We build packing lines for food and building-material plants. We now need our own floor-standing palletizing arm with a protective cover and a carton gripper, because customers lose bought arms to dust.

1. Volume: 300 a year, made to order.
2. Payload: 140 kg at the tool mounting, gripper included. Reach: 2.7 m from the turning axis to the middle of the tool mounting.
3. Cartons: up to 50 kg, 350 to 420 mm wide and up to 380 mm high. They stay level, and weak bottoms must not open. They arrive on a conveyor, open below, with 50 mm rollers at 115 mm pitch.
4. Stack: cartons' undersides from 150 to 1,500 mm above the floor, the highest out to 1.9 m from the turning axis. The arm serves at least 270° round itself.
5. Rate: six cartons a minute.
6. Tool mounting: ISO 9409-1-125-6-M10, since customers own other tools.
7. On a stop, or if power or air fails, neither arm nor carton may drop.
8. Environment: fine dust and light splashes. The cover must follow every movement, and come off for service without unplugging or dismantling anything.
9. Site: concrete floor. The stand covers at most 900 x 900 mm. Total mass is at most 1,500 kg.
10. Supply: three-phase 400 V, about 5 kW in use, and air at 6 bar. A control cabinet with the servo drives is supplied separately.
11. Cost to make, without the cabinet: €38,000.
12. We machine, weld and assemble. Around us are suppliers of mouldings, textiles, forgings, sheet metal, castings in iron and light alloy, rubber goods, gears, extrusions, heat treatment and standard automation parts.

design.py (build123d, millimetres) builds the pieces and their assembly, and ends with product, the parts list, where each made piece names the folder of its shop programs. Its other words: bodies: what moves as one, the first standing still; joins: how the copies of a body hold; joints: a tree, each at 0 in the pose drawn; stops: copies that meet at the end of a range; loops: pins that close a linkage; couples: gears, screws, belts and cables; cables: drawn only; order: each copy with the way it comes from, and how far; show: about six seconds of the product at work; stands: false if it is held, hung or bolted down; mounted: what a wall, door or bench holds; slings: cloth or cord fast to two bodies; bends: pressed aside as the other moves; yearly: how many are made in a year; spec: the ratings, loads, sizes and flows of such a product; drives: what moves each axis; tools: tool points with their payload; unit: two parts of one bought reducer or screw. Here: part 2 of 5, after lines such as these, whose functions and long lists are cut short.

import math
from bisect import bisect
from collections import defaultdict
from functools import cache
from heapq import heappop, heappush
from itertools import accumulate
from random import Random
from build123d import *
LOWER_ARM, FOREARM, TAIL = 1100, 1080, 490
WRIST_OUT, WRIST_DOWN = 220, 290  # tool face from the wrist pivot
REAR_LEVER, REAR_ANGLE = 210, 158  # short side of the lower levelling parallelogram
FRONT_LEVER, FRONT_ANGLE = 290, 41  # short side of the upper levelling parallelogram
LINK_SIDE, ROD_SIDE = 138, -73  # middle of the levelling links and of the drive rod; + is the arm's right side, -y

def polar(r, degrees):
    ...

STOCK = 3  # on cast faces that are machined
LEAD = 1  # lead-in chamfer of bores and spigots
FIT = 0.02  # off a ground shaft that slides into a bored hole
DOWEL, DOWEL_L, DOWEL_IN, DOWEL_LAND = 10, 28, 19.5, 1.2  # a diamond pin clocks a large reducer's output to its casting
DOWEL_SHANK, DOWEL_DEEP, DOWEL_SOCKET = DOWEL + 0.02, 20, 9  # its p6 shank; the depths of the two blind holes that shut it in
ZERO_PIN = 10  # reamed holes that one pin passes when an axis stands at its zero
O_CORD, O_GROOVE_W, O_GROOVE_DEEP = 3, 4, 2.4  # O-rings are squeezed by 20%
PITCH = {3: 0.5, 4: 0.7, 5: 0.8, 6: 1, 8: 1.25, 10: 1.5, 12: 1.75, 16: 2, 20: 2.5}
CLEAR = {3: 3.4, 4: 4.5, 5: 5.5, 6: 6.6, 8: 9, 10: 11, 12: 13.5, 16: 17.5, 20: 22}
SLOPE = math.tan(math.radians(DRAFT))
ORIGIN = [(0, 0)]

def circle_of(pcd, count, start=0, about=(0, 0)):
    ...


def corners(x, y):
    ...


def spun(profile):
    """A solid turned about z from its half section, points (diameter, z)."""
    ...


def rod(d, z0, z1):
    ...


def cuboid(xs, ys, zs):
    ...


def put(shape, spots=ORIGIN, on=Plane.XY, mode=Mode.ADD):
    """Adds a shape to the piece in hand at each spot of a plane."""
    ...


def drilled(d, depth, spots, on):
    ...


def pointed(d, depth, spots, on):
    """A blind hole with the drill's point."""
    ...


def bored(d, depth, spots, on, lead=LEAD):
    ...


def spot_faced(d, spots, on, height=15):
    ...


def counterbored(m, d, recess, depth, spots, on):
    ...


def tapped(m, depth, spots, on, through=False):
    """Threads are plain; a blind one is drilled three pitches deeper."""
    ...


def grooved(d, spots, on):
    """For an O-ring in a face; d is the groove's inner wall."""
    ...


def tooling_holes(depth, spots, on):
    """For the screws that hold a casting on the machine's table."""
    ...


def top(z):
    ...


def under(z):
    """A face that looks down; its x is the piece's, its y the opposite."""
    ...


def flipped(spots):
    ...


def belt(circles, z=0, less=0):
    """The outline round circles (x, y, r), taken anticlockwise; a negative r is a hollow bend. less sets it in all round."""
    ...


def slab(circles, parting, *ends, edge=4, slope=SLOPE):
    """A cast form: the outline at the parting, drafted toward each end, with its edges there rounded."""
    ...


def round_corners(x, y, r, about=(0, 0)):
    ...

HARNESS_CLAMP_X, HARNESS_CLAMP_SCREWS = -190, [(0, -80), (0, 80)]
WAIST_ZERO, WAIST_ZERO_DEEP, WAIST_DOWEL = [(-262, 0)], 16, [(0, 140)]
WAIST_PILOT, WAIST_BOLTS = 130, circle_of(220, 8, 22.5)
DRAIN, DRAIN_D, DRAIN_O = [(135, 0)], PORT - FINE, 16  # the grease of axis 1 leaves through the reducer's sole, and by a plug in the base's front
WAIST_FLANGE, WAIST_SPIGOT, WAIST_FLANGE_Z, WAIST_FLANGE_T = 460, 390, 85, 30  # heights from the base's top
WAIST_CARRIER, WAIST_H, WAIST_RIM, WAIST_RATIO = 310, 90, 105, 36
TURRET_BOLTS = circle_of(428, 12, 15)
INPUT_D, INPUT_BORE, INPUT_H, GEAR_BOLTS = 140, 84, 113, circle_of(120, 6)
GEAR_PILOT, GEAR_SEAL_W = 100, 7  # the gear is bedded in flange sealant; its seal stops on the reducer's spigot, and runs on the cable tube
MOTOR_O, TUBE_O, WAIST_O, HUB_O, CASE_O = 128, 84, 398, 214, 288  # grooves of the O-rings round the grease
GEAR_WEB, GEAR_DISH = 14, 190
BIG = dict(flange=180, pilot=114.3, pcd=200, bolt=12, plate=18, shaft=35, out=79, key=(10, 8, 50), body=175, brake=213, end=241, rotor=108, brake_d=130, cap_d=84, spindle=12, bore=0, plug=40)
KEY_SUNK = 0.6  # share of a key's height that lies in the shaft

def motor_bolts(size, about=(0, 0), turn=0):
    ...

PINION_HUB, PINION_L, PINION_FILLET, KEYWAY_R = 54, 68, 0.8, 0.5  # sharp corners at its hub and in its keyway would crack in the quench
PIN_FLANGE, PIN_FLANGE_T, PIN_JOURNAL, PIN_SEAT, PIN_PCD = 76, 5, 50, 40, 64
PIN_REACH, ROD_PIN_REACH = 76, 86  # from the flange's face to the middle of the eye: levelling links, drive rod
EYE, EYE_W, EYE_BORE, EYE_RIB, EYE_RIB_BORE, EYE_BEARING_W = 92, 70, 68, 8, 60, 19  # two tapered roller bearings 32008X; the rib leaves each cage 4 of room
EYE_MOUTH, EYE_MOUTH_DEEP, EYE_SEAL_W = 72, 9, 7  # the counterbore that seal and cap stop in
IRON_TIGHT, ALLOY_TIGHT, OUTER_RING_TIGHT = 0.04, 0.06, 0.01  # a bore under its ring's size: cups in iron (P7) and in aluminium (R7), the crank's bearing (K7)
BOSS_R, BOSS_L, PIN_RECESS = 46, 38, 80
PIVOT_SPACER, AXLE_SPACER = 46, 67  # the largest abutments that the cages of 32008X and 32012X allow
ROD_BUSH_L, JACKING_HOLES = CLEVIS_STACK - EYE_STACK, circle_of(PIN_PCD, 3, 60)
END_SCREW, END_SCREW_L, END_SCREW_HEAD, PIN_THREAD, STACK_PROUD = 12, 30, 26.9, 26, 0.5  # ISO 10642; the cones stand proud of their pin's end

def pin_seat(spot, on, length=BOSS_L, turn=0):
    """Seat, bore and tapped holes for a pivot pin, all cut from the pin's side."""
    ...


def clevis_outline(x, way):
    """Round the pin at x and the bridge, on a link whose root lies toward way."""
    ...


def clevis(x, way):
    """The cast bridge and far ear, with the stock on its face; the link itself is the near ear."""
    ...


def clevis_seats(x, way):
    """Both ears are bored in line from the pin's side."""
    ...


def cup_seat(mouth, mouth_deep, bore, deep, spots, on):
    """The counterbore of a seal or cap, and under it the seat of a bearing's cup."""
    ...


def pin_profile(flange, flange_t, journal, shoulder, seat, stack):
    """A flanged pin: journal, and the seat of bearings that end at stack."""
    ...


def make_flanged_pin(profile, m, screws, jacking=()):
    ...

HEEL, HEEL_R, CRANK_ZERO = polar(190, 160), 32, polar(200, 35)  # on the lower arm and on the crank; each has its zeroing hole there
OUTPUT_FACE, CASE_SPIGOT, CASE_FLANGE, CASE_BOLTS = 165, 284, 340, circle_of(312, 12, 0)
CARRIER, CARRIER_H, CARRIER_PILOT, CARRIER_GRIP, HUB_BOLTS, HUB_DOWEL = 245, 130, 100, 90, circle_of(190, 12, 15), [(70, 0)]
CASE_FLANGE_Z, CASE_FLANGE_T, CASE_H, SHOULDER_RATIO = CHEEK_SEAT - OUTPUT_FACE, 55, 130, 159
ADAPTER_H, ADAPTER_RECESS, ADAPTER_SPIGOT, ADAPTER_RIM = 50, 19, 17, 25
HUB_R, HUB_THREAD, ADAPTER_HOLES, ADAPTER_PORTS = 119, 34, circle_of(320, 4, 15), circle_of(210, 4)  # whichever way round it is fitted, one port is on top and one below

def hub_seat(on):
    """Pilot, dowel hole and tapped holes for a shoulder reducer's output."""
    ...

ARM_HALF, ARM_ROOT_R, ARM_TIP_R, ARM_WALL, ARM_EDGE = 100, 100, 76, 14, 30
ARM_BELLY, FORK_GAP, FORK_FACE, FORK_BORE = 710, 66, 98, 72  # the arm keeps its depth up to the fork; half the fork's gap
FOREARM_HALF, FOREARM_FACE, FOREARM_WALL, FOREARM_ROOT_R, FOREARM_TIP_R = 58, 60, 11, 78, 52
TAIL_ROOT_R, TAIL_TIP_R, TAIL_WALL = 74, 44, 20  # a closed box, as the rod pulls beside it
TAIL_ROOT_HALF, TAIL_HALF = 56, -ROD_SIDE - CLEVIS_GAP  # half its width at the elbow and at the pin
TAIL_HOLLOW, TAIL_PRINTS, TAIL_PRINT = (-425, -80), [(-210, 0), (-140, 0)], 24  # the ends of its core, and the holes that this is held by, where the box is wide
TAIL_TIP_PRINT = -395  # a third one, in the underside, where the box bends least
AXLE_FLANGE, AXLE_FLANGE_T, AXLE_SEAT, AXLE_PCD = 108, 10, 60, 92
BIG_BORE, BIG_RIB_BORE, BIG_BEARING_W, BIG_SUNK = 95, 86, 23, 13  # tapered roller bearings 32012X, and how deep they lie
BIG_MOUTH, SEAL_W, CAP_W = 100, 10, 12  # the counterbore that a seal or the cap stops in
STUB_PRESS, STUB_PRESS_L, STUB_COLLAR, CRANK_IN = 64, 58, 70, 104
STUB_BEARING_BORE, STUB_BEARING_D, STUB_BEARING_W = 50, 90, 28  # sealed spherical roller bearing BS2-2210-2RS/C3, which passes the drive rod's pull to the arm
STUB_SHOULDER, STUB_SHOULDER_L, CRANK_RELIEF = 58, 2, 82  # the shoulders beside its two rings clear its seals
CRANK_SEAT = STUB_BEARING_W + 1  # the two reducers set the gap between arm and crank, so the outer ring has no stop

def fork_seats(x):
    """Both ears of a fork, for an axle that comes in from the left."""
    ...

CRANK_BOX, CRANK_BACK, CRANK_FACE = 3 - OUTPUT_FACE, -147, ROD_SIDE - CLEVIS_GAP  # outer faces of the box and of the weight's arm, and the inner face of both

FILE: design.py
CRANK_MID, CRANK_OUTLINE, CRANK_WALL = (CRANK_BOX + CRANK_FACE) / 2, [(50, 0, 96), (TAIL, 5, 57.5)], 12  # a closed box from hub to pin, as the rod pulls beside it
CRANK_HOLLOW, CRANK_PRINTS, CRANK_PRINT = [(195, 1.5, 64), (340, 3.5, 50)], [(225, 0), (330, 0)], 20  # its core is held through both narrow walls
CRANK_PANEL, CRANK_PANEL_T = [(60, 0, 88), (370, 4, 59)], 5  # thickens the wall toward the rod
CRANK_HEEL = (*polar(215, -79), 22)  # meets its buffer with the forearm right down
WEIGHT_AT, WEIGHT_L, WEIGHT_W, WEIGHT_T, WEIGHT_RECESS = (665, 65), 146, 240, 52, 12
WEIGHT_BOLTS = [(-45, -35), (30, -35), (0, 45)]
CRANK_WEIGHT_BOLTS = [(WEIGHT_AT[0] + x, WEIGHT_AT[1] + y) for x, y in WEIGHT_BOLTS]
CRANK_HOLES = [(30, -150), (140, 102), (588, -15), (588, 45)]  # outside the box, which they would notch
CRANK_PAD, WEIGHT_SEAT = [(620, 70, 20), (620, -10, 20), (700, 20, 38), (670, 112, 38)], (598, 740)  # the weight's pad, and from where to where it is milled


def crank_form():
    with BuildPart() as form:
        add(slab(CRANK_OUTLINE, CRANK_MID, CRANK_BOX, CRANK_FACE, edge=5))
        add(slab(CRANK_PANEL, CRANK_FACE, CRANK_FACE + CRANK_PANEL_T, edge=0, slope=1))
        add(slab([(TAIL, 5, 45), (700, 20, 42), (670, 112, 42), (TAIL, 120, -62)], CRANK_MID, CRANK_BACK + 2, CRANK_FACE, edge=8))
        add(slab(CRANK_PAD, CRANK_MID, CRANK_BACK - STOCK, edge=2))
        for lug in ([(0, 0, 86), CRANK_HEEL], [(125, 60, 40), (*CRANK_ZERO, 18)]):
            add(slab(lug, CRANK_MID, CRANK_BACK + 1, CRANK_FACE - 1, edge=3))
        add(slab([(0, 0, HUB_R - 3)], CRANK_MID, -OUTPUT_FACE - STOCK, -116, edge=2))
        add(slab([(0, 0, 62)], CRANK_MID, STOCK - CRANK_IN, edge=2))
        add(slab([(0, 0, CRANK_RELIEF / 2 - STOCK)], STOCK - CRANK_IN, -CRANK_IN - STUB_BEARING_W, edge=4), mode=Mode.SUBTRACT)
        clevis(TAIL, -1)
    return form.part


def crank_core():
    with BuildPart() as core:
        add(slab(CRANK_HOLLOW, CRANK_MID, CRANK_BOX + CRANK_WALL, CRANK_FACE - CRANK_WALL, edge=6))
        put(rod(CRANK_PRINT, -115, 115), CRANK_PRINTS, Plane((0, 0, CRANK_MID), x_dir=(1, 0, 0), z_dir=(0, 1, 0)))
    return core.part


def make_crank():
    with BuildPart() as crank:
        add(crank_form())
        add(crank_core(), mode=Mode.SUBTRACT)
        spot_faced(2 * HUB_R, ORIGIN, top(-CRANK_IN))
        spot_faced(2 * HUB_R, ORIGIN, under(-OUTPUT_FACE))
        add(cuboid(WEIGHT_SEAT, (-80, 170), (CRANK_BACK - 10, CRANK_BACK)), mode=Mode.SUBTRACT)
        hub_seat(under(-OUTPUT_FACE))
        bored(STUB_BEARING_D - OUTER_RING_TIGHT, CRANK_SEAT, ORIGIN, top(-CRANK_IN))
        drilled(CRANK_RELIEF, STUB_BEARING_W + 3, ORIGIN, top(-CRANK_IN))
        clevis_seats(TAIL, -1)
        drilled(ZERO_PIN, CRANK_FACE - CRANK_BACK, [CRANK_ZERO], top(CRANK_FACE))
        tooling_holes(CRANK_FACE - CRANK_BACK, CRANK_HOLES, top(CRANK_FACE))
        tapped(16, CRANK_FACE - CRANK_BACK, flipped(CRANK_WEIGHT_BOLTS), under(CRANK_BACK), through=True)
    return crank.part


def weight_casting():
    return slab(round_corners(WEIGHT_L / 2, WEIGHT_W / 2, 45), STOCK, -WEIGHT_T, edge=18)


def make_counterweight():
    with BuildPart() as weight:
        add(weight_casting())
        split(bisect_by=top(0), keep=Keep.BOTTOM)
        counterbored(16, 26, WEIGHT_RECESS, WEIGHT_T, flipped(WEIGHT_BOLTS), under(-WEIGHT_T))
    return weight.part


FOREARM_OUTLINE, FOREARM_EDGE = [(0, 0, FOREARM_ROOT_R), (FOREARM, 0, FOREARM_TIP_R)], 22
TAIL_LUG, TAIL_LUG_HALF = (-280, -72), 12  # the tail is screwed down for milling by a lug
FOREARM_WAYS, FOREARM_WAY_L, FOREARM_WAY = (230, 940), 76, 56  # the harness comes in and leaves by the underside
FOREARM_RIB, FOREARM_HOLES = FOREARM_FACE - BIG_SUNK - BIG_BEARING_W, [TAIL_LUG, (330, 0), (600, 0), (840, 0)]


def tail_loft(ends, less=0):
    """The tail between two stations, drafted from its middle; less sets it in all round."""
    with BuildPart() as tail:
        for x in ends:
            deep, half, edge = (root + (root - tip) * x / TAIL for root, tip in ((TAIL_ROOT_R, TAIL_TIP_R), (TAIL_ROOT_HALF, TAIL_HALF - 2), (FOREARM_EDGE, 10)))
            side = [(deep - less - SLOPE * abs(z), z) for z in (less - half, 0, half - less)]
            with BuildSketch(Plane.YZ.offset(x)) as section:
                Polygon(*side, *[(-y, -z) for y, z in side], align=None)
                fillet(section.vertices().filter_by(lambda v: abs(v.Y) > 1), max(edge - less, 10))
        loft(ruled=True)
    return tail.part


def forearm_form():
    with BuildPart() as form:
        add(slab(FOREARM_OUTLINE, 0, -FOREARM_HALF, FOREARM_HALF, edge=FOREARM_EDGE))
        add(tail_loft((-TAIL, 0)))
        add(slab([(TAIL_LUG[0], -25, 30), (*TAIL_LUG, 12)], 0, -TAIL_LUG_HALF, TAIL_LUG_HALF, edge=3))
        add(slab(clevis_outline(-TAIL, 1), 0, -TAIL_HALF, TAIL_HALF, edge=5))
        clevis(-TAIL, 1)
        for x, r in ((0, 70), (FOREARM, 64)):
            add(slab([(x, 0, r)], 0, -FOREARM_FACE - STOCK, FOREARM_FACE + STOCK, edge=2))
    return form.part


def forearm_way(more=0):
    """Round at both ends, as each swing of axis 1 twists the box to and fro."""
    with BuildPart() as way:
        with BuildSketch(Plane.XZ):
            SlotOverall(FOREARM_WAY_L + 2 * more, FOREARM_WAY + 2 * more)
        extrude(amount=65, both=True)
    return way.part


def forearm_core():
    with BuildPart() as core:
        add(slab([(128, 0, 64), (FOREARM - 106, 0, 43)], 0, FOREARM_WALL - FOREARM_HALF, FOREARM_HALF - FOREARM_WALL, edge=13))
        add(slab(round_corners(40, 62, 10, (102, 0)), 0, FOREARM_WALL + 4 - FOREARM_HALF, FOREARM_HALF - FOREARM_WALL - 4, edge=8))
        put(forearm_way(), [(x, -65) for x in FOREARM_WAYS])
    return core.part


def tail_core():
    with BuildPart() as core:
        add(tail_loft(TAIL_HOLLOW, TAIL_WALL))
        fillet([edge for face in core.faces().filter_by(Axis.X) for edge in face.edges()], 8)
        put(slab([(0, 0, TAIL_PRINT / 2)], 0, -TAIL_ROOT_HALF - 20, TAIL_ROOT_HALF + 20, edge=0), TAIL_PRINTS)
        put(rod(TAIL_PRINT - 4, 0, TAIL_ROOT_R + 40), [(TAIL_TIP_PRINT, 0)], Plane.XZ)
    return core.part


def make_forearm():
    with BuildPart() as forearm:
        add(forearm_form())
        add([forearm_core(), tail_core()], mode=Mode.SUBTRACT)
        for on in (top(FOREARM_FACE), under(-FOREARM_FACE)):
            spot_faced(2 * FOREARM_ROOT_R, [(0, 0), (FOREARM, 0)], on)
            cup_seat(BIG_MOUTH, SEAL_W, BIG_BORE - ALLOY_TIGHT, BIG_SUNK + BIG_BEARING_W, [(0, 0), (FOREARM, 0)], on)
        drilled(BIG_RIB_BORE, 2 * FOREARM_FACE, [(0, 0), (FOREARM, 0)], top(FOREARM_FACE))
        clevis_seats(-TAIL, 1)
        tooling_holes(2 * FOREARM_HALF, FOREARM_HOLES, top(FOREARM_HALF))
    return forearm.part


TRIANGLE_IN, TRIANGLE_OUT, TRIANGLE_MID, TRIANGLE_HUB_R, TRIANGLE_DEEP = 105, LINK_SIDE + PIN_REACH, 190, 58, 40  # the hub clears the upper link while the crank's buffer gives
TRIANGLE_PINS = [polar(FRONT_LEVER, FRONT_ANGLE), polar(REAR_LEVER, REAR_ANGLE)]
TRIANGLE_HOLES = [(-95, 84), (-20, 99), (40, 112), (110, 133)]


def triangle_casting():
    with BuildPart() as casting:
        add(slab([(0, 0, TRIANGLE_HUB_R + 12), *[(x, y, BOSS_R + 2) for x, y in TRIANGLE_PINS]], TRIANGLE_MID, TRIANGLE_OUT - BOSS_L, TRIANGLE_OUT - 4, edge=6))
        add(slab([(0, 0, TRIANGLE_HUB_R)], TRIANGLE_MID, TRIANGLE_IN - STOCK, TRIANGLE_OUT + STOCK, edge=2))
        put(slab([(0, 0, BOSS_R - 2)], TRIANGLE_MID, TRIANGLE_OUT + STOCK, edge=2), TRIANGLE_PINS)
        add(slab([(-110, 81, 14), (20, 106, 18), (115, 135, 26)], TRIANGLE_OUT, TRIANGLE_MID + 1, edge=5, slope=0.1), mode=Mode.SUBTRACT)
    return casting.part


def make_elbow_triangle():
    with BuildPart() as triangle:
        add(triangle_casting())
        for on, mouth, deep in ((top(TRIANGLE_OUT), CAP_W, TRIANGLE_DEEP), (under(TRIANGLE_IN), SEAL_W, BIG_SUNK + BIG_BEARING_W)):
            split(bisect_by=on, keep=Keep.BOTTOM)
            cup_seat(BIG_MOUTH, mouth, BIG_BORE - IRON_TIGHT, deep, ORIGIN, on)
        drilled(BIG_RIB_BORE, TRIANGLE_OUT - TRIANGLE_IN, ORIGIN, top(TRIANGLE_OUT))
        tooling_holes(BOSS_L, TRIANGLE_HOLES, top(TRIANGLE_OUT))
        for spot in TRIANGLE_PINS:
            pin_seat(spot, top(TRIANGLE_OUT))
    return triangle.part


BUSH_FROM, AXLE_SCREWS = FOREARM_FACE - BIG_SUNK, circle_of(AXLE_PCD, 4, 45)
ELBOW_STACK, WRIST_STACK = TRIANGLE_OUT - TRIANGLE_DEEP + BIG_BEARING_W, FORK_FACE + 1  # where the end plates bear
ELBOW_BUSH_L, WRIST_BUSH_L = TRIANGLE_IN + BIG_SUNK - BUSH_FROM, WRIST_STACK - BUSH_FROM
TRIANGLE_RIB = TRIANGLE_IN + BIG_SUNK + BIG_BEARING_W
FOREARM_SPACER_L, TRIANGLE_SPACER_L = 2 * FOREARM_RIB, TRIANGLE_OUT - TRIANGLE_DEEP - TRIANGLE_RIB  # ground to suit each pair of bearings
ELBOW_AXLE, WRIST_AXLE = (pin_profile(AXLE_FLANGE, AXLE_FLANGE_T, FORK_BORE - FIT, FORK_FACE - BUSH_FROM, AXLE_SEAT, FORK_FACE + stack) for stack in (ELBOW_STACK, WRIST_STACK))


def make_elbow_axle():
    return make_flanged_pin(ELBOW_AXLE, 8, AXLE_SCREWS)


def make_wrist_axle():
    return make_flanged_pin(WRIST_AXLE, 8, AXLE_SCREWS)


def make_bush(bore, d, length, lead=LEAD):
    """A sleeve on an axle or pin. A bush slides in a fork's far ear, so that the end plate doesn't bend the fork; a spacer between two cones sets their preload."""
    with BuildPart() as bush:
        add(spun([(bore, 0), (d - 2 * lead, 0), (d, lead), (d, length - lead), (d - 2 * lead, length), (bore, length)]))
    return bush.part


def make_elbow_bush():
    return make_bush(AXLE_SEAT, FORK_BORE - FIT, ELBOW_BUSH_L)


def make_wrist_bush():
    return make_bush(AXLE_SEAT, FORK_BORE - FIT, WRIST_BUSH_L)


def make_rod_bush():
    return make_bush(PIN_SEAT, PIN_JOURNAL - FIT, ROD_BUSH_L)


def make_forearm_spacer():
    return make_bush(AXLE_SEAT, AXLE_SPACER, FOREARM_SPACER_L, LEAD / 2)


def make_triangle_spacer():
    return make_bush(AXLE_SEAT, AXLE_SPACER, TRIANGLE_SPACER_L, LEAD / 2)


def make_pivot_spacer():
    return make_bush(PIN_SEAT, PIVOT_SPACER, EYE_RIB, LEAD / 2)


DRIVE_ROD_D, UPPER_LINK_D, NECK = 50, 42, 56
BOW, BOW_AT, LINK_HALF = 68, 195, 20  # the lower link is bowed to pass the hub with the arm laid forward


def link_holes(length, d):
    return [(80, 0 if d else 28), (length - 80, 0 if d else 5)]


def link_casting(length, d=None):
    """Two eyes on a round shank, or on the bowed one."""
    with BuildPart() as casting:
        put(slab([(0, 0, EYE / 2)], 0, -EYE_W / 2 - STOCK, EYE_W / 2 + STOCK, edge=2), [(0, 0), (length, 0)])
        if d:
            put(spun([(0, 0), (NECK, 0), (NECK, 50), (d, 130), (d, length - 130), (NECK, length - 50), (NECK, length), (0, length)]), on=Plane.YZ)
        else:
            add(slab([(0, 0, LINK_HALF + 2), (BOW_AT + 8, BOW - 120, -100), (length, 0, LINK_HALF + 2), (BOW_AT + 8, BOW - 120, 100 + 2 * LINK_HALF)], 0, -LINK_HALF, LINK_HALF, edge=10))
    return casting.part


def make_link(length, d=None):
    with BuildPart() as link:
        add(link_casting(length, d))
        for on in (top(EYE_W / 2), under(-EYE_W / 2)):
            split(bisect_by=on, keep=Keep.BOTTOM)
            cup_seat(EYE_MOUTH, EYE_MOUTH_DEEP, EYE_BORE - IRON_TIGHT, (EYE_W - EYE_RIB) / 2, [(0, 0), (length, 0)], on)
        drilled(EYE_RIB_BORE, EYE_W, [(0, 0), (length, 0)], top(EYE_W / 2))
        tooling_holes(EYE_W, link_holes(length, d), top(EYE_W / 2))
    return link.part


def make_drive_rod():
    return make_link(LOWER_ARM, DRIVE_ROD_D)


def make_upper_link():
    return make_link(FOREARM, UPPER_LINK_D)


def make_lower_link():
    return make_link(LOWER_ARM)


# ---------------------------------------------------------------- wrist: x forward, y up
FLANGE_D, FLANGE_T, FLANGE_RECESS, FLANGE_RECESS_DEEP = 160, 22, 80, 10  # ISO 9409-1-125-6-M10
WRIST_TUBE, WRIST_TUBE_WALL, WRIST_TUBE_L = 32, 2, 330  # leads the gripper's lines through the hollow motor and reducer, and turns their rotary union
FLANGE_BOLTS, FLANGE_DOWEL, FLANGE_DOWEL_AT, FLANGE_EYE = circle_of(125, 6, 30), 10, [(62.5, 0)], WRIST_TUBE + 0.15
HAND_BOLTS, HAND_PILOT, HAND_DOWEL, HAND_DOWEL_AT = circle_of(54, 8), 90, 6, [polar(36, 22.5)]  # flange to the reducer's output
HAND_SPIGOT, HAND_FLANGE, HAND_FLANGE_Z, HAND_FLANGE_T, HAND_H, HAND_RATIO = 160, 196, 44, 20, 93, 57
HAND_CASE_BOLTS = circle_of(178, 8, 22.5)
WRIST_SOLE, WRIST_RING_H, WRIST_RING_R = -WRIST_DOWN + FLANGE_T + HAND_FLANGE_Z, 45, 106
WRIST_HORN, WRIST_HORN_SEAT = polar(FRONT_LEVER, FRONT_ANGLE), LINK_SIDE - PIN_REACH
WRIST_HORN_TURN = 30  # of its pin's screws, so that the forearm, right down, passes between two heads
WRIST_HOLES = [(80, -50), (45, -90), (150, -135), (100, -165)]
EAR_OUTLINE, EAR_EDGE, EAR_IN = [(0, 0, 64), (WRIST_OUT - 92, WRIST_SOLE + 20.5, 25), (WRIST_OUT + 10, WRIST_SOLE + 20.5, 25)], 8, FORK_GAP + 2
AT_WRIST_SOLE = Plane((WRIST_OUT, WRIST_SOLE, 0), x_dir=(1, 0, 0), z_dir=(0, -1, 0))
HAND_ZERO, HAND_ZERO_DEEP = 6, 8  # at the zero of axis 4 a gauge with two pins enters a hole in the housing and one in the flange's rim
AT_WRIST_ZERO, AT_FLANGE_ZERO = (Plane(origin, z_dir=(1, 0, 0)) for origin in ((WRIST_OUT + WRIST_RING_R, WRIST_SOLE + 15, 0), (FLANGE_D / 2, 0, FLANGE_T / 2)))
HAND_PORT, HAND_PORT_PITCH, HAND_PORT_THREAD, HAND_PORT_WAY = 8, 1, 9, 12  # grease ports of its reducer, M8 x 1; a hole in the housing leads to the upper one
HAND_NOSE, HAND_FILL_Z, HAND_DRAIN_Z = 145, 77, 11
AT_HAND_PORTS = [Plane((HAND_SPIGOT / 2, 0, HAND_FILL_Z), z_dir=(1, 0, 0)), Plane((-HAND_NOSE / 2, 0, HAND_DRAIN_Z), z_dir=(-1, 0, 0))]
AT_FILL_WAY, FILL_WAY_L = Plane((WRIST_OUT + WRIST_RING_R, WRIST_SOLE + HAND_FILL_Z - HAND_FLANGE_Z, 0), z_dir=(1, 0, 0)), WRIST_RING_R - HAND_SPIGOT / 2 + 1
UNION_D, UNION_H, UNION_HUB, UNION_SOCKET, UNION_SCREWS = 70, 58, 44, 13, [(-22, 0), (22, 0)]  # rotary union with slip ring; heights from the wrist tube's end
UNION_TOP = FLANGE_RECESS_DEEP + WRIST_TUBE_L + UNION_H - WRIST_DOWN
STAY_T, STAY_W, STAY_END, STAY_DROP, STAY_SLOT = 4, 60, 14, 42, 9  # keeps the union's case from turning; its slots take up the casting's scatter
STAY_SCREWS = [(WRIST_OUT + x, UNION_TOP - 30) for x in (-14, 14)]
WRIST_CLAMP_X, WRIST_CLAMP_HOLES = 141, [(-38, 0), (38, 0)]  # holds the four lines on the inside of the horn, level with the pivot
WRIST_CLAMP_SCREWS = [(WRIST_CLAMP_X + x, y) for x, y in WRIST_CLAMP_HOLES]


def wrist_form():
    with BuildPart() as form:
        add(slab(EAR_OUTLINE, 0, -ARM_HALF, ARM_HALF, edge=EAR_EDGE))
        add(slab([(4, 6, 56), (WRIST_OUT, WRIST_SOLE + 50, 28), (*WRIST_HORN, BOSS_R - 1)], FORK_GAP - 10, ARM_HALF, edge=8))
        add(slab([(0, 0, 58)], 0, -FORK_FACE - STOCK, FORK_FACE + STOCK, edge=2))
        ring = Plane((WRIST_OUT, WRIST_SOLE, 0), x_dir=(1, 0, 0), z_dir=(0, 1, 0)) * rod(2 * WRIST_RING_R, -10, WRIST_RING_H + 10)
        add(ring & slab(round_corners(130, WRIST_RING_H / 2 + 5, 5, (WRIST_OUT, WRIST_SOLE + WRIST_RING_H / 2)), 0, -ARM_HALF, ARM_HALF, edge=0))
    return form.part


def wrist_core():
    """The room between the ears, and the reducer's bore."""
    floor = WRIST_SOLE + WRIST_RING_H
    with BuildPart() as core:
        add(slab([(-70, floor + 15, 15), (WRIST_OUT + 115, floor + 15, 15), (WRIST_OUT + 115, 250, 15), (-70, 250, 15)], 0, -EAR_IN, EAR_IN, edge=2))
        add(slab([(*WRIST_HORN, BOSS_R - 2)], ARM_HALF, WRIST_HORN_SEAT - STOCK, edge=2), mode=Mode.SUBTRACT)
        put(rod(HAND_SPIGOT - 2 * STOCK, -WRIST_RING_H - 10, 40), on=AT_WRIST_SOLE)
    return core.part


def make_wrist_housing():
    with BuildPart() as wrist:
        add(wrist_form())
        add(wrist_core(), mode=Mode.SUBTRACT)
        split(bisect_by=AT_WRIST_SOLE, keep=Keep.BOTTOM)
        bored(HAND_SPIGOT, HAND_H - HAND_FLANGE_Z + 2, ORIGIN, AT_WRIST_SOLE)
        tapped(8, 20, HAND_CASE_BOLTS, AT_WRIST_SOLE)
        pointed(HAND_ZERO, HAND_ZERO_DEEP, ORIGIN, AT_WRIST_ZERO)
        fork_seats(0)
        tooling_holes(2 * ARM_HALF, WRIST_HOLES, top(ARM_HALF))
        add(rod(2 * BOSS_R, WRIST_HORN_SEAT - 10, WRIST_HORN_SEAT).moved(Pos(*WRIST_HORN)), mode=Mode.SUBTRACT)
        pin_seat(flipped([WRIST_HORN])[0], under(WRIST_HORN_SEAT), turn=WRIST_HORN_TURN)
        drilled(CLEAR[5], ARM_HALF - FORK_GAP, STAY_SCREWS + WRIST_CLAMP_SCREWS, top(ARM_HALF))
        drilled(HAND_PORT_WAY, FILL_WAY_L, ORIGIN, AT_FILL_WAY)
    return wrist.part


def make_tool_flange():
    """The tool face is z = 0."""
    with BuildPart() as flange:
        add(spun([(0, 0), (FLANGE_D - 2 * LEAD, 0), (FLANGE_D, LEAD), (FLANGE_D, FLANGE_T - LEAD), (FLANGE_D - 2 * LEAD, FLANGE_T), (0, FLANGE_T)]))
        bored(FLANGE_RECESS, FLANGE_RECESS_DEEP, ORIGIN, under(0))
        bored(HAND_PILOT, 4, ORIGIN, top(FLANGE_T))
        drilled(FLANGE_EYE, FLANGE_T, ORIGIN, top(FLANGE_T))
        drilled(CLEAR[10], FLANGE_T, HAND_BOLTS, top(FLANGE_T))
        tapped(10, FLANGE_T, FLANGE_BOLTS, under(0), through=True)
        drilled(FLANGE_DOWEL, FLANGE_T, FLANGE_DOWEL_AT, under(0))
        drilled(HAND_DOWEL, FLANGE_T, HAND_DOWEL_AT, top(FLANGE_T))
        pointed(HAND_ZERO, HAND_ZERO_DEEP, ORIGIN, AT_FLANGE_ZERO)
    return flange.part


def make_wrist_tube():
    """Bonded into the tool flange; it keeps the lines off the motor's shaft."""
    with BuildPart() as tube:
        with BuildSketch():
            Circle(WRIST_TUBE / 2)
            Circle(WRIST_TUBE / 2 - WRIST_TUBE_WALL, mode=Mode.SUBTRACT)
        extrude(amount=WRIST_TUBE_L)
    return tube.part


AT_STAY_FOOT = Plane((-WRIST_OUT, -EAR_IN, -UNION_TOP), x_dir=(1, 0, 0), z_dir=(0, -1, 0))


def make_union_stay():
    """Lies on the rotary union, with z = 0 on its top; its foot is screwed to the inside of the wrist's horn."""
    with BuildPart() as stay:
        foot = STAY_T / 2 - EAR_IN
        extrude(Plane.YZ * bent_strip([(STAY_END, STAY_T / 2), (foot, STAY_T / 2), (foot, -STAY_DROP)], STAY_T), amount=STAY_W / 2, both=True)
        with BuildSketch():
            with Locations(*UNION_SCREWS):
                SlotOverall(STAY_SLOT, CLEAR[5], rotation=90)
        extrude(amount=STAY_T, mode=Mode.SUBTRACT)
        tapped(5, STAY_T, STAY_SCREWS, AT_STAY_FOOT, through=True)
    return stay.part


# ---------------------------------------------------------------- gripper: from the tool face, x along the beams
MOUNT_L, MOUNT_W, MOUNT_T, MOUNT_SPIGOT_H, MOUNT_EYE = 240, 250, 15, 5, 72
BEAM_L, BEAM_W, BEAM_H, BEAM_Y = 660, 40, 60, 105
SLOT_W, SLOT_LIP, SLOT_ROOM_W, SLOT_DEEP = 10.2, 4, 20, 12
MOUNT_SCREWS, TWIN_CLAMP_AT = corners(100, BEAM_Y), (-100, 0)
BEAM_TOP, BEAM_SOLE = -MOUNT_T, -MOUNT_T - BEAM_H
RAIL_FROM, RAIL_L, RAIL_W, RAIL_H, RAIL_SCREWS = -100, 340, 20, 17.5, range(0, 301, 60)  # size 20 ball rail
CARRIAGE_H, CARRIAGE_HOLES, CARRIAGES = 30, corners(18, 16), (0, -90)  # two on each rail, from the moving bar; they take the jaw's moment as a couple
PLATE_W, PLATE_H, PLATE_T, PLATE_CLIP_W, PLATE_CLIP_H = 545, 510, 12, 65, 85
NEAR_FACE, FAR_FACE = -300, 120  # outer faces of the plates
JAW_SHUT, JAW_OPEN = -72, 88  # the jaw's stroke from there: the pads stand 314 to 474 apart, for cartons 350 to 420 wide
BAR_T, BAR_L, BAR_H = 50, 340, 85
BAR_TOP = BEAM_SOLE - CARRIAGE_H
PLATE_TOP = BAR_TOP - 1
SLOT_ROWS, SLOT_COLUMNS, PLATE_SLOT = (-18, -64), (14, 90, 118, 146), (19, 9)  # rows from the plate's top edge
PLATE_SCREWS = [(way * SLOT_COLUMNS[-1], row) for way in (1, -1) for row in SLOT_ROWS]
BLOCK_SCREWS = [(way * SLOT_COLUMNS[0], SLOT_ROWS[0]) for way in (1, -1)]
LOCK_L, BAR_NOTCH_W = 38, 82  # the cylinder's rod lock, which a notch in each bar makes room for
BAR_NOTCH = LOCK_L / 2
CYLINDER_Z, CYLINDER_L, CYLINDER_BOLTS = BAR_TOP - BAR_H / 2, 49 + JAW_OPEN - JAW_SHUT + LOCK_L, corners(28.25, 28.25)  # ISO 21287, bore 63
ROD_D, ROD_THREAD, ROD_PITCH, ROD_THREAD_L, ROD_OUT = 16, 12, 1.25, 22, 8  # of the clamp's cylinder; the last is the standard's WH
FIXED_BAR_X, MOVING_BAR_X = NEAR_FACE + PLATE_T + BAR_T / 2, FAR_FACE - PLATE_T - BAR_T / 2
PAD_W, PAD_H, PAD_T, PAD_R, PAD_DOWN = 535, 415, 5, 5, 92
TOE_BORE, TOE_STROKE = 32, 60  # ISO 21287; the stroke swings the toe by 90 degrees, which lifts its fingers above the carton's bottom
TOE_HINGE, TOE_PIN, TOE_PIN_THREAD = (-456, 16), 10, 8  # a pivot is (level from the plate's top edge, height off its face)
TOE_LEVER = (TOE_HINGE[0] - TOE_STROKE / 2, TOE_HINGE[1] + TOE_STROKE / 2)
TRUNNION = (-245, TOE_LEVER[1])
BRACKET_T, BRACKET_WEB, BRACKET_EAR, BRACKET_HOLES, BUSH_WALL = 15, 14, 11, (-283, -413), 1
TOE_SCREWS = [(0, y) for y in BRACKET_HOLES]
VALVE_X, VALVE_PLATE_L, VALVE_PLATE_T, VALVE_LIP, VALVE_SCREWS = -285, 90, 3, 24, [(0, -55), (0, 55)]


def make_mount_plate():
    with BuildPart() as plate:
        with BuildSketch(top(-MOUNT_T)):
            RectangleRounded(MOUNT_L, MOUNT_W, 12)
        extrude(amount=MOUNT_T)
        add(spun([(0, 0), (FLANGE_RECESS - 0.05, 0), (FLANGE_RECESS - 0.05, MOUNT_SPIGOT_H - LEAD), (FLANGE_RECESS - 0.05 - 2 * LEAD, MOUNT_SPIGOT_H), (0, MOUNT_SPIGOT_H)]))
        drilled(MOUNT_EYE, MOUNT_T + MOUNT_SPIGOT_H, ORIGIN, top(MOUNT_SPIGOT_H))
        drilled(CLEAR[10], MOUNT_T, FLANGE_BOLTS, top(0))
        drilled(FLANGE_DOWEL + 0.05, MOUNT_T, FLANGE_DOWEL_AT, top(0))
        drilled(CLEAR[8], MOUNT_T, MOUNT_SCREWS, top(0))
        tapped(6, MOUNT_T, [TWIN_CLAMP_AT], top(0), through=True)
    return plate.part


def beam_section():
    """Outline of the 40 x 60 profile, with a T-slot in each face, and its two cores."""
    slot = [(SLOT_W / 2, 0), (SLOT_W / 2, SLOT_LIP), (SLOT_ROOM_W / 2, SLOT_LIP), (SLOT_ROOM_W / 2, SLOT_DEEP)]
    slot += [(-u, deep) for u, deep in slot[::-1]]
    outline = []
    for k, (half, out) in enumerate([(BEAM_W / 2, BEAM_H / 2), (BEAM_H / 2, BEAM_W / 2)] * 2):
        c, s = (round(v) for v in polar(1, 90 * k))
        outline += [(c * u - s * (out - deep), s * u + c * (out - deep)) for u, deep in [(half - 2, 0), *slot, (2 - half, 0)]]
    return outline, [[(u, way * 8.5 + v) for u, v in corners(5, 6)] for way in (1, -1)]


def make_beam():
    outline, cores = beam_section()
    with BuildPart() as beam:
        with BuildSketch(Plane.YZ):
            Polygon(*outline, align=None)
            for core in cores:
                Polygon(*core, align=None, mode=Mode.SUBTRACT)
        extrude(amount=BEAM_L / 2, both=True)
    return beam.part

def bar_face(way):
    """The face of a jaw bar that carries the plate, with its origin at the middle of the plate's top edge."""
    return Plane((way * BAR_T / 2, 0, PLATE_TOP), x_dir=(0, way, 0), z_dir=(way, 0, 0))


CYLINDER_ROW, BAR_SOLE = CYLINDER_Z - PLATE_TOP, BAR_TOP - BAR_H
FIXED_BAR_BOLTS, FIXED_BAR_GRIP, MOVING_BAR_GRIP = [(x, y) for x in (-14, 14) for y in (-BEAM_Y, BEAM_Y)], 49, 30
SADDLE_W, SADDLE_T, SADDLE_GRIP, SADDLE_ENDS = 46, 25, 19, (CARRIAGES[1] - BAR_T / 2, BAR_T / 2)
SADDLE_BOLTS, SADDLE_SCREWS = [(-14, 0), (14, 0)], [(at + x, y) for at in CARRIAGES for x, y in CARRIAGE_HOLES]
MOVING_BAR_BOLTS, SADDLE_NOTCH = [(x, side * BEAM_Y) for side in (1, -1) for x, _ in SADDLE_BOLTS], SADDLE_W + 2


def bar_notch(way):
    """In the face of a jaw bar that looks away from its plate."""
    put(cuboid((-BAR_NOTCH_W / 2, BAR_NOTCH_W / 2), (-BAR_H, BAR_H), (-BAR_T, BAR_NOTCH - BAR_T)), on=bar_face(way), mode=Mode.SUBTRACT)


def make_fixed_jaw_bar():
    with BuildPart() as bar:
        add(cuboid((-BAR_T / 2, BAR_T / 2), (-BAR_L / 2, BAR_L / 2), (BAR_SOLE, BEAM_SOLE)))
        add(cuboid((-BAR_T / 2, BAR_T / 2), (BEAM_W / 2 + 5 - BEAM_Y, BEAM_Y - BEAM_W / 2 - 5), (BAR_TOP, BEAM_SOLE)), mode=Mode.SUBTRACT)
        bar_notch(-1)
        counterbored(8, 15, BEAM_SOLE - BAR_SOLE - FIXED_BAR_GRIP, BEAM_SOLE - BAR_SOLE, FIXED_BAR_BOLTS, under(BAR_SOLE))
        counterbored(8, 15, 10, BAR_T, [(x, CYLINDER_ROW + y) for x, y in CYLINDER_BOLTS], bar_face(-1))
        tapped(8, 16, PLATE_SCREWS, bar_face(-1))
        tapped(5, 14, BLOCK_SCREWS, bar_face(-1))
    return bar.part


def make_moving_jaw_bar():
    with BuildPart() as bar:
        add(cuboid((-BAR_T / 2, BAR_T / 2), (-BAR_L / 2, BAR_L / 2), (BAR_SOLE, BAR_TOP)))
        put(cuboid((-BAR_T, BAR_T), (-SADDLE_NOTCH / 2, SADDLE_NOTCH / 2), (-SADDLE_T, 0)), [(0, -BEAM_Y), (0, BEAM_Y)], top(BAR_TOP), Mode.SUBTRACT)
        bar_notch(1)
        counterbored(8, 15, BAR_H - SADDLE_T - MOVING_BAR_GRIP, BAR_H, MOVING_BAR_BOLTS, under(BAR_SOLE))
        tapped(8, 16, PLATE_SCREWS, bar_face(1))
        drilled(ROD_THREAD, BAR_T, [(0, CYLINDER_ROW)], bar_face(1))  # tapped for the piston rod
    return bar.part


def make_saddle():
    """Joins two carriages to the moving bar; z = 0 is its top."""
    with BuildPart() as saddle:
        with BuildSketch():
            with Locations((sum(SADDLE_ENDS) / 2, 0)):
                RectangleRounded(SADDLE_ENDS[1] - SADDLE_ENDS[0], SADDLE_W, 2)
        extrude(amount=-SADDLE_T)
        counterbored(5, 10, SADDLE_T - SADDLE_GRIP, SADDLE_T, SADDLE_SCREWS, under(-SADDLE_T))
        tapped(8, 18, SADDLE_BOLTS, under(-SADDLE_T))
    return saddle.part


PLATE_OUTLINE = [(-PLATE_W / 2, -PLATE_H), (PLATE_W / 2, -PLATE_H), (PLATE_W / 2, -PLATE_CLIP_H), (PLATE_W / 2 - PLATE_CLIP_W, 0), (PLATE_CLIP_W - PLATE_W / 2, 0), (-PLATE_W / 2, -PLATE_CLIP_H)]
PLATE_SLOTS = [(way * x, y) for way in (1, -1) for x in SLOT_COLUMNS for y in SLOT_ROWS] + [(way * SLOT_COLUMNS[0], sum(SLOT_ROWS) / 2) for way in (1, -1)]


def make_clamp_plate():
    with BuildPart() as plate:
        with BuildSketch() as outline:
            Polygon(*PLATE_OUTLINE, align=None)
            fillet(outline.vertices(), 5)
            with Locations(*PLATE_SLOTS):
                SlotOverall(*PLATE_SLOT, mode=Mode.SUBTRACT)
        extrude(amount=PLATE_T)
        tapped(6, PLATE_T, TOE_SCREWS, top(PLATE_T), through=True)
    return plate.part


def make_clamp_pad():
    with BuildPart() as pad:
        with BuildSketch():
            RectangleRounded(PAD_W, PAD_H, PAD_R)
        extrude(amount=PAD_T)
    return pad.part


def bent_strip(points, t):
    """The section of sheet t thick along a line of square bends, each of inner radius t."""
    with BuildSketch() as section:
        with BuildLine():
            FilletPolyline(*points, radius=1.5 * t)
        trace(line_width=t)
    return section.sketch


TOE_L, TOE_BAR, TOE_GAP = 510, 14, 1  # a bright square bar runs on from the plate's lower edge
TOE_SOLE = -PLATE_H - TOE_GAP - TOE_BAR
FINGER_W, FINGER_T, FINGER_L, FINGER_PITCH = 50, 8, 50, 115
FINGERS, FINGER_HOLES = [(k * FINGER_PITCH, 0) for k in range(-2, 3)], [(x, TOE_BAR / 2) for x in (-17, 17)]
FINGER_SCREWS = [(at + x, y) for at, _ in FINGERS for x, y in FINGER_HOLES]
LEVER_T, LEVER_GAP, LEVER_R = 4, BRACKET_T + 1, 12  # two levers straddle the bracket and the rod's end
LEVER_BORES = (TOE_PIN, TOE_PIN_THREAD + 0.1)  # a pin passes the right one, and its shoulder is drawn against the left


def make_toe():
    """Carries five fingers, which swing in between the conveyor's rollers under the carton's edge, and out again before the carton is set down. Its back is y = 0, its sole z = 0."""
    with BuildPart() as toe:
        with BuildSketch(Plane.YZ):
            Rectangle(TOE_BAR, TOE_BAR, align=Align.MIN)
        extrude(amount=TOE_L / 2, both=True)
        tapped(5, TOE_BAR, FINGER_SCREWS, top(TOE_BAR), through=True)
    return toe.part


def make_toe_finger():
    """z = 0 lies under the toe; its tip is bevelled."""
    with BuildPart() as finger:
        with BuildSketch(Plane.YZ):
            Polygon((0, -FINGER_T), (FINGER_L, -FINGER_T), (FINGER_L - FINGER_T, 0), (0, 0), align=None)
        extrude(amount=FINGER_W / 2, both=True)
        drilled(CLEAR[5], FINGER_T, FINGER_HOLES, top(0))
    return finger.part


def make_toe_lever(bore):
    """A bell crank, welded to the toe's back."""
    back = TOE_BAR - PLATE_T + 1
    with BuildPart() as lever:
        outline = belt([(*TOE_HINGE, LEVER_R), (*TOE_LEVER, LEVER_R), (TOE_SOLE + 1, back, 1), (TOE_SOLE + TOE_BAR - 1, back, 1)])
        extrude(Face(outline), amount=LEVER_T, dir=(0, 0, 1))
        drilled(bore, LEVER_T, [TOE_HINGE, TOE_LEVER], top(LEVER_T))
    return lever.part


def make_right_toe_lever():
    return make_toe_lever(LEVER_BORES[0])


def make_left_toe_lever():
    return make_toe_lever(LEVER_BORES[1])


AT_BRACKET_WEB = Plane((0, BRACKET_WEB, BRACKET_T / 2), x_dir=(1, 0, 0), z_dir=(0, 1, 0))
BRACKET_BORE, BRACKET_PIVOTS = TOE_PIN + 2 * BUSH_WALL, [TRUNNION, TOE_HINGE]


def make_toe_bracket():
    """Lies behind the toe's cylinder, and carries its clevis and the toe's hinge; y = 0 stands on the plate."""
    (a, high), (b, low), r = TRUNNION, TOE_HINGE, BRACKET_EAR
    with BuildPart() as bracket:
        with BuildSketch() as outline:
            Polygon((b - 14, 0), (a + r, 0), (a + r, high + r), (a - r, high + r), (a - r, BRACKET_WEB), (b + 26, BRACKET_WEB), (b + 11, low + 14), (b - 14, low + 14), align=None)
            fillet(outline.vertices().filter_by(lambda v: v.Y > 0), 8)
        extrude(amount=BRACKET_T)
        drilled(BRACKET_BORE, BRACKET_T, BRACKET_PIVOTS, top(BRACKET_T))
        drilled(CLEAR[6], BRACKET_WEB, [(x, 0) for x in BRACKET_HOLES], AT_BRACKET_WEB)
    return bracket.part


def make_valve_plate():
    """Lies across the beams' near ends; its lip hangs in front of them."""
    with BuildPart() as plate:
        lip = -VALVE_PLATE_L / 2 - 3 * VALVE_PLATE_T
        path = [(VALVE_PLATE_L / 2, VALVE_PLATE_T / 2), (lip, VALVE_PLATE_T / 2), (lip, VALVE_PLATE_T - VALVE_LIP)]
        extrude(Plane.XZ * bent_strip(path, VALVE_PLATE_T), amount=MOUNT_W / 2, both=True)
        drilled(CLEAR[8], VALVE_PLATE_T, [(0, -BEAM_Y), (0, BEAM_Y)], top(VALVE_PLATE_T))
        drilled(CLEAR[5], VALVE_PLATE_T, VALVE_SCREWS, top(VALVE_PLATE_T))
    return plate.part


# ---------------------------------------------------------------- bought parts
HEAD = {3: (5.5, 2.5), 4: (7, 3), 5: (8.5, 4), 6: (10, 5), 8: (13, 6), 10: (16, 8), 12: (18, 10), 16: (24, 14), 20: (30, 17)}  # ISO 4762: head, key


def turned(profile):
    with BuildPart() as part:
        add(spun(profile))
    return part.part


def ring_of(bore, d, z0, z1):
    return [(bore, z0), (d, z0), (d, z1), (bore, z1)]


def hexagon(flats, z0, z1):
    return Solid.extrude(Face(Wire.make_polygon([(*polar(flats / math.sqrt(3), 60 * k), z0) for k in range(6)])), (0, 0, z1 - z0))


@cache
def make_screw(m, length):
    head, key = HEAD[m]
    with BuildPart() as screw:
        add(spun([(0, -length), (m, -length), (m, 0), (head, 0), (head, 0.9 * m), (head - 0.2 * m, m), (0, m)]))
        add(hexagon(key, 0.45 * m, m), mode=Mode.SUBTRACT)
    return screw.part


def make_nut(m, flats, height):
    with BuildPart() as nut:
        add(hexagon(flats, 0, height))
        drilled(m, height, ORIGIN, top(height))
    return nut.part


def make_end_screw():
    with BuildPart() as screw:
        add(spun([(0, -END_SCREW_L), (END_SCREW, -END_SCREW_L), (END_SCREW, (END_SCREW - END_SCREW_HEAD) / 2), (END_SCREW_HEAD, 0), (0, 0)]))
        add(hexagon(8, -4.3, 0), mode=Mode.SUBTRACT)
    return screw.part


def make_set_screw(m, length):
    with BuildPart() as screw:
        add(rod(m, -length, 0))
        add(hexagon(m / 2, -length / 2, 0), mode=Mode.SUBTRACT)
    return screw.part


SEAL_TIGHT, BUSH_TIGHT, LIP_BACK = 0.1, 0.04, 2  # oversize of a seal's rim and of a plain bearing; a seal's lip from its open face


def make_cup(bore, d, width):
    """Outer ring of a tapered roller bearing; z = 0 is its thick face."""
    return turned([(bore + 0.62 * (d - bore), 0), (d, 0), (d, 0.76 * width), (bore + 0.86 * (d - bore), 0.76 * width)])


def make_cone(bore, d, width):
    """Inner ring with its rollers."""
    at = lambda share: bore + share * (d - bore) - 0.1
    return turned([(bore, 0), (at(0.35), 0), (at(0.35), 0.1 * width), (at(0.62 + 0.24 * 0.1 / 0.76), 0.1 * width), (at(0.86), 0.76 * width), (at(0.45), 0.88 * width), (at(0.45), width), (bore, width)])


def make_lip_seal(bore, d, width):
    """Its lip is drawn as it lies on the shaft."""
    return turned([(bore - 0.1, LIP_BACK), (bore + 2, 1), (bore + 5, 1), (bore + 6, width - 2), (d - 4, width - 2), (d - 4, 0), (d + SEAL_TIGHT, 0), (d + SEAL_TIGHT, width), (bore + 3, width)])


def make_edge_bushing(bore, d):
    """Rounds the mouth of a tube that ends at z = 0."""
    with BuildPart() as bushing:
        add(spun([(bore - 5, -10), (bore - 1, -10), (bore + SEAL_TIGHT, -8), (bore + SEAL_TIGHT, 0), (d, 0), (d, 4), (bore - 5, 4)]))
        fillet(bushing.edges().filter_by(GeomType.CIRCLE).group_by(Axis.Z)[-1].sort_by(SortBy.RADIUS)[0], 3.5)
    return bushing.part


def make_end_cap(d, width):
    return turned([(d - 6, 0), (d + SEAL_TIGHT, 0), (d + SEAL_TIGHT, width), (0, width), (0, width - 2), (d - 6, width - 2)])


def make_o_ring(groove):
    """Drawn with its free section."""
    with BuildPart() as ring:
        with BuildSketch(Plane.XZ):
            with Locations((groove / 2 + O_GROOVE_W / 2, 0)):
                Circle(O_CORD / 2)
        revolve(axis=Axis.Z)
    return ring.part


def make_grease_plug(d, length):
    with BuildPart() as plug:
        add(rod(d, -length - 1, -1))
        add(hexagon(d / 2, -length / 2 - 1, 0), mode=Mode.SUBTRACT)
    return plug.part


GROMMET_TIGHT, CABLE_ROOM = 1, 0.3  # a side, in a cored hole; round a cable
CHEEK_BUNDLE = [(8, 6, 15), (-8, -8, 7)]  # place and diameter of each cable: power, encoder
ARM_BUNDLE = [(-9, 9, 10), (9, 9, 7), (9, -9, 8), (-9, -9, 10)]  # power, encoder, valves, air


def make_grommet(hole, length, bundle):
    """A split rubber plug that the hole squeezes onto its cables."""
    d, end = hole + 2 * GROMMET_TIGHT, length / 2
    with BuildPart() as grommet:
        add(spun([(0, -end), (hole - 1, -end), (d, 3 - end), (d, end - 3), (hole - 1, end), (0, end)]))
        for x, y, cable_d in bundle:
            drilled(cable_d + CABLE_ROOM, length, [(x, y)], top(end))
    return grommet.part


def way_level(x):
    """From the forearm's axis to the middle of its lower wall."""
    return FOREARM_ROOT_R - (FOREARM_ROOT_R - FOREARM_TIP_R) * x / FOREARM - FOREARM_WALL / 2


def make_forearm_grommet():
    """Lines a way from face to face; the cables cross it at 45 degrees, and at the wrist's end it is turned round."""
    with BuildPart() as grommet:
        add(forearm_way(GROMMET_TIGHT) & cuboid((-50, 50), (-8, 8), (-50, 50)))
        for u, v, cable_d in ARM_BUNDLE:
            put(rod(cable_d + CABLE_ROOM, -40, 40), [(u, -v)], Plane((0, 0, 0), x_dir=(-1, 1, 0), z_dir=(1, 1, 0)), Mode.SUBTRACT)
    return grommet.part


HARNESS_CLAMP_H = 65
# place (y, depth under the roof) and diameter of each line: power 1 to 4, encoders 1 to 4, valves, air
BASE_BUNDLE = [(62, 25, 15), (42, 25, 15), (22, 25, 15), (4, 25, 10), (-44, 25, 7), (-44, 50, 7), (-30, 50, 7), (-30, 25, 7), (62, 50, 8), (42, 50, 10)]


def make_harness_clamp():
    """Its bars are drawn as one block; z = 0 lies on the roof of the connector box."""
    with BuildPart() as clamp:
        add(cuboid((-15, 15), (-92, 92), (0, HARNESS_CLAMP_H)))
        for y, depth, d in BASE_BUNDLE:
            drilled(d + CABLE_ROOM, 30, [(-y, depth)], Plane.YZ.offset(15))
        drilled(CLEAR[8], HARNESS_CLAMP_H, HARNESS_CLAMP_SCREWS, top(HARNESS_CLAMP_H))
    return clamp.part


WRIST_CLAMP_H, WRIST_CLAMP_T, WRIST_CLAMP_THREAD = 24, 22, 11
WRIST_ROW = (-22.5, -7.5, 22.5, 7.5)  # places of power, encoder, valves and air


def make_wrist_clamp():
    """Its two bars are drawn as one block; the screws draw the far one toward z = 0, and the lines run along y."""
    with BuildPart() as clamp:
        add(cuboid((-45, 45), (-WRIST_CLAMP_T / 2, WRIST_CLAMP_T / 2), (0, WRIST_CLAMP_H)))
        for x, (_, _, d) in zip(WRIST_ROW, ARM_BUNDLE):
            drilled(d + CABLE_ROOM, WRIST_CLAMP_T, [(x, WRIST_CLAMP_H / 2)], Plane.XZ.offset(WRIST_CLAMP_T / 2))
        drilled(5, WRIST_CLAMP_H, WRIST_CLAMP_HOLES, top(WRIST_CLAMP_H))
        drilled(CLEAR[5], WRIST_CLAMP_H - WRIST_CLAMP_THREAD, WRIST_CLAMP_HOLES, under(0))
    return clamp.part


def thread(male, d, pitch, start, end):
    return {"male": male, "d": d, "pitch": pitch, "from": list(start), "to": list(end)}


def tappings(m, spots, z0, z1):
    return [thread(False, m, PITCH[m], (x, y, z0), (x, y, z1)) for x, y in spots]


SHAFT_SHOULDER, END_THREAD = 12, 28


ENCODER_PLUG = 17
PLUGS = {40: (1.5, 46, 90, 24), 23: (1, 27, 50, 15), ENCODER_PLUG: (1, 21, 42, 11)}  # by thread: pitch, body, length, half the socket's block


def plug_of(size, power):
    return size["plug"] if power else ENCODER_PLUG


def socket_at(size, power):
    """The frame of a motor's angled power or encoder socket: z is the way the plug points."""
    half = PLUGS[plug_of(size, power)][3]
    x, z = (size["flange"] / 2 - 2 + half, size["body"] - 23) if power else (size["cap_d"] / 2 + half, size["end"] - 16)
    return Plane((x, 0, z), x_dir=(1, 0, 0), z_dir=(0, -1, 0) if size is BIG else (0, 0, 1)).offset(half)


def socket(size, power):
    m = plug_of(size, power)
    half = PLUGS[m][3]
    put(cuboid((-half - 3, half), (-half, half), (-2 * half, 0)), on=socket_at(size, power))
    put(rod(m, 0, 10), on=socket_at(size, power))


def socket_thread(size, power):
    at, m = socket_at(size, power), plug_of(size, power)
    return thread(True, m, PLUGS[m][0], at.origin, at.origin + at.z_dir * 10)


def make_plug(m):
    _, d, length, _ = PLUGS[m]
    return turned([(m, 0), (d, 0), (d, 16), (d - 3, 17), (d - 3, length - 12), (d - 9, length), (0, length), (0, 11), (m, 11)])


def make_motor_frame(size):
    """z = 0 is the flange's face; the shaft points to -z."""
    with BuildPart() as frame:
        with BuildSketch() as flange:
            Rectangle(size["flange"], size["flange"])
            chamfer(flange.vertices(), size["flange"] / 18)
        extrude(amount=size["plate"])
        with BuildSketch(top(size["plate"])):
            RegularPolygon(size["flange"] / 2 - 2, 8, major_radius=False, rotation=22.5)
        extrude(amount=size["body"] - size["plate"])
        add(rod(size["pilot"] - 0.03, -3, 0))
        socket(size, True)
        add(rod(size["flange"] - 16, size["plate"] + 6, size["body"] - 14), mode=Mode.SUBTRACT)
        drilled(size["shaft"] + 5.1, size["body"] + 3, ORIGIN, top(size["body"]))
        drilled(CLEAR[size["bolt"]], size["plate"], motor_bolts(size), top(size["plate"]))
    return frame.part


def make_motor_stator(size):
    """Laminations with their end windings."""
    bore, d, z0, z1 = size["rotor"] + 1.5, size["flange"] - 16, size["plate"] + 8, size["body"] - 16
    return turned([(bore + 6, z0), (d - 10, z0), (d - 10, z0 + 16), (d, z0 + 16), (d, z1 - 16), (d - 10, z1 - 16), (d - 10, z1), (bore + 6, z1), (bore + 6, z1 - 16), (bore, z1 - 16), (bore, z0 + 16), (bore + 6, z0 + 16)])


def key_box(size):
    w, h, length = size["key"]
    return cuboid((size["shaft"] / 2 - KEY_SUNK * h, size["shaft"] / 2 + (1 - KEY_SUNK) * h), (-w / 2, w / 2), (6 - size["out"], 6 - size["out"] + length))


def make_key(size):
    with BuildPart() as key:
        add(key_box(size))
        chamfer(key.edges().filter_by(Axis.Z), KEYWAY_R)
    return key.part


def make_motor_rotor(size):
    """Shaft, magnets, brake disc and the encoder's spindle."""
    d, z0, z1, disc = size["shaft"], size["plate"] + 24, size["body"] - 32, size["body"] + 10
    with BuildPart() as rotor:
        add(spun([(0, -size["out"]), (d, -size["out"]), (d, -SHAFT_SHOULDER), (d + 5, -SHAFT_SHOULDER), (d + 5, z0), (size["rotor"], z0), (size["rotor"], z1), (d + 5, z1), (d + 5, disc), (size["brake_d"] - 24, disc), (size["brake_d"] - 24, disc + 6), (size["spindle"], disc + 6), (size["spindle"], size["end"] - 16), (size["cap_d"] - 30, size["end"] - 16), (size["cap_d"] - 30, size["end"] - 14), (0, size["end"] - 14)]))
        add(key_box(size), mode=Mode.SUBTRACT)
        if size["bore"]:
            drilled(size["bore"], size["out"] + size["end"], ORIGIN, under(-size["out"]))
        else:
            drilled(12, END_THREAD, ORIGIN, under(-size["out"]))
    return rotor.part


def make_motor_brake(size):
    d, z, eye = size["brake_d"], size["body"], size["spindle"] + 2
    return turned([(d - 20, z), (d, z), (d, size["brake"] - 3), (d - 6, size["brake"]), (eye, size["brake"]), (eye, z + 16.3), (d - 20, z + 16.3)])


def make_motor_encoder(size):
    d, z, end = size["cap_d"], size["brake"], size["end"]
    with BuildPart() as encoder:
        add(spun([(d - 8, z), (d, z), (d, end - 4), (d - 8, end), (0, end), (0, end - 10), (d - 8, end - 10)]))
        socket(size, False)
        if size["bore"]:
            drilled(WRIST_TUBE + 0.4, 10, ORIGIN, top(end))
    return encoder.part


# The reducers' flanges and bolt circles are drawn to suit their size, and are to be taken from the maker's drawing
WAIST_RACES, SHOULDER_RACES, HAND_RACES = (WAIST_CARRIER, 20, 78), (CARRIER, 20, 110), (120, 12, 56)  # diameter and levels


def main_bearings(d, z0, z1, play=0):
    return spun([(d - 2 + play, z0), (d + 12 + play, z0 + 7), (d + 12 + play, z1 - 7), (d - 2 + play, z1)])


def make_waist_carrier():
    with BuildPart() as carrier:
        add(spun([(INPUT_BORE, -6), (WAIST_PILOT - FIT, -6), (WAIST_PILOT - FIT, 0), (WAIST_CARRIER, 0), (WAIST_CARRIER, WAIST_H), (INPUT_D + 0.1, WAIST_H), (INPUT_D + 0.1, 40.05), (INPUT_D + 30.1, 40.05), (INPUT_D + 30.1, 19.95), (INPUT_BORE, 19.95)]))
        add(main_bearings(*WAIST_RACES))
        drilled(16, 34, WAIST_BOLTS, under(0))
        drilled(DOWEL + 0.05, DOWEL_SOCKET, flipped(WAIST_DOWEL), under(0))
        drilled(DRAIN_D, WAIST_H, DRAIN, top(WAIST_H))
    return carrier.part


def make_waist_case():
    low, spigot = WAIST_FLANGE_Z - WAIST_FLANGE_T, WAIST_SPIGOT - FIT
    with BuildPart() as case:
        add(spun([(WAIST_CARRIER + 0.4, 8), (WAIST_SPIGOT, 8), (WAIST_SPIGOT, low), (WAIST_FLANGE, low), (WAIST_FLANGE, WAIST_FLANGE_Z), (spigot, WAIST_FLANGE_Z), (spigot, WAIST_RIM), (WAIST_SPIGOT - 20, WAIST_RIM), (WAIST_SPIGOT - 20, WAIST_H), (WAIST_CARRIER + 0.4, WAIST_H)]))
        add(main_bearings(*WAIST_RACES, play=0.1), mode=Mode.SUBTRACT)
        drilled(CLEAR[12], WAIST_FLANGE_T, TURRET_BOLTS, top(WAIST_FLANGE_Z))
        grooved(WAIST_O, ORIGIN, top(WAIST_FLANGE_Z))
    return case.part


def make_waist_input():
    end = INPUT_H + GEAR_WEB - GEAR_SEAL_W
    with BuildPart() as sleeve:
        add(spun([(INPUT_BORE, 20), (INPUT_D + 30, 20), (INPUT_D + 30, 40), (INPUT_D, 40), (INPUT_D, INPUT_H), (GEAR_PILOT - FIT, INPUT_H), (GEAR_PILOT - FIT, end), (INPUT_BORE, end)]))
        drilled(8, 20, GEAR_BOLTS, top(INPUT_H))
    return sleeve.part


SHOULDER_MOTOR_Z = CASE_FLANGE_Z + CASE_FLANGE_T + ADAPTER_H


def make_shoulder_carrier():
    with BuildPart() as carrier:
        add(spun([(0, -6), (CARRIER_PILOT - FIT, -6), (CARRIER_PILOT - FIT, 0), (CARRIER, 0), (CARRIER, CARRIER_H), (52, CARRIER_H), (52, 0), (0, 0)]))
        add(main_bearings(*SHOULDER_RACES))
        counterbored(16, 26, CARRIER_H - CARRIER_GRIP, CARRIER_H, HUB_BOLTS, top(CARRIER_H))
        grooved(HUB_O, ORIGIN, under(0))
        drilled(DOWEL + 0.05, DOWEL_SOCKET, HUB_DOWEL, under(0))
    return carrier.part
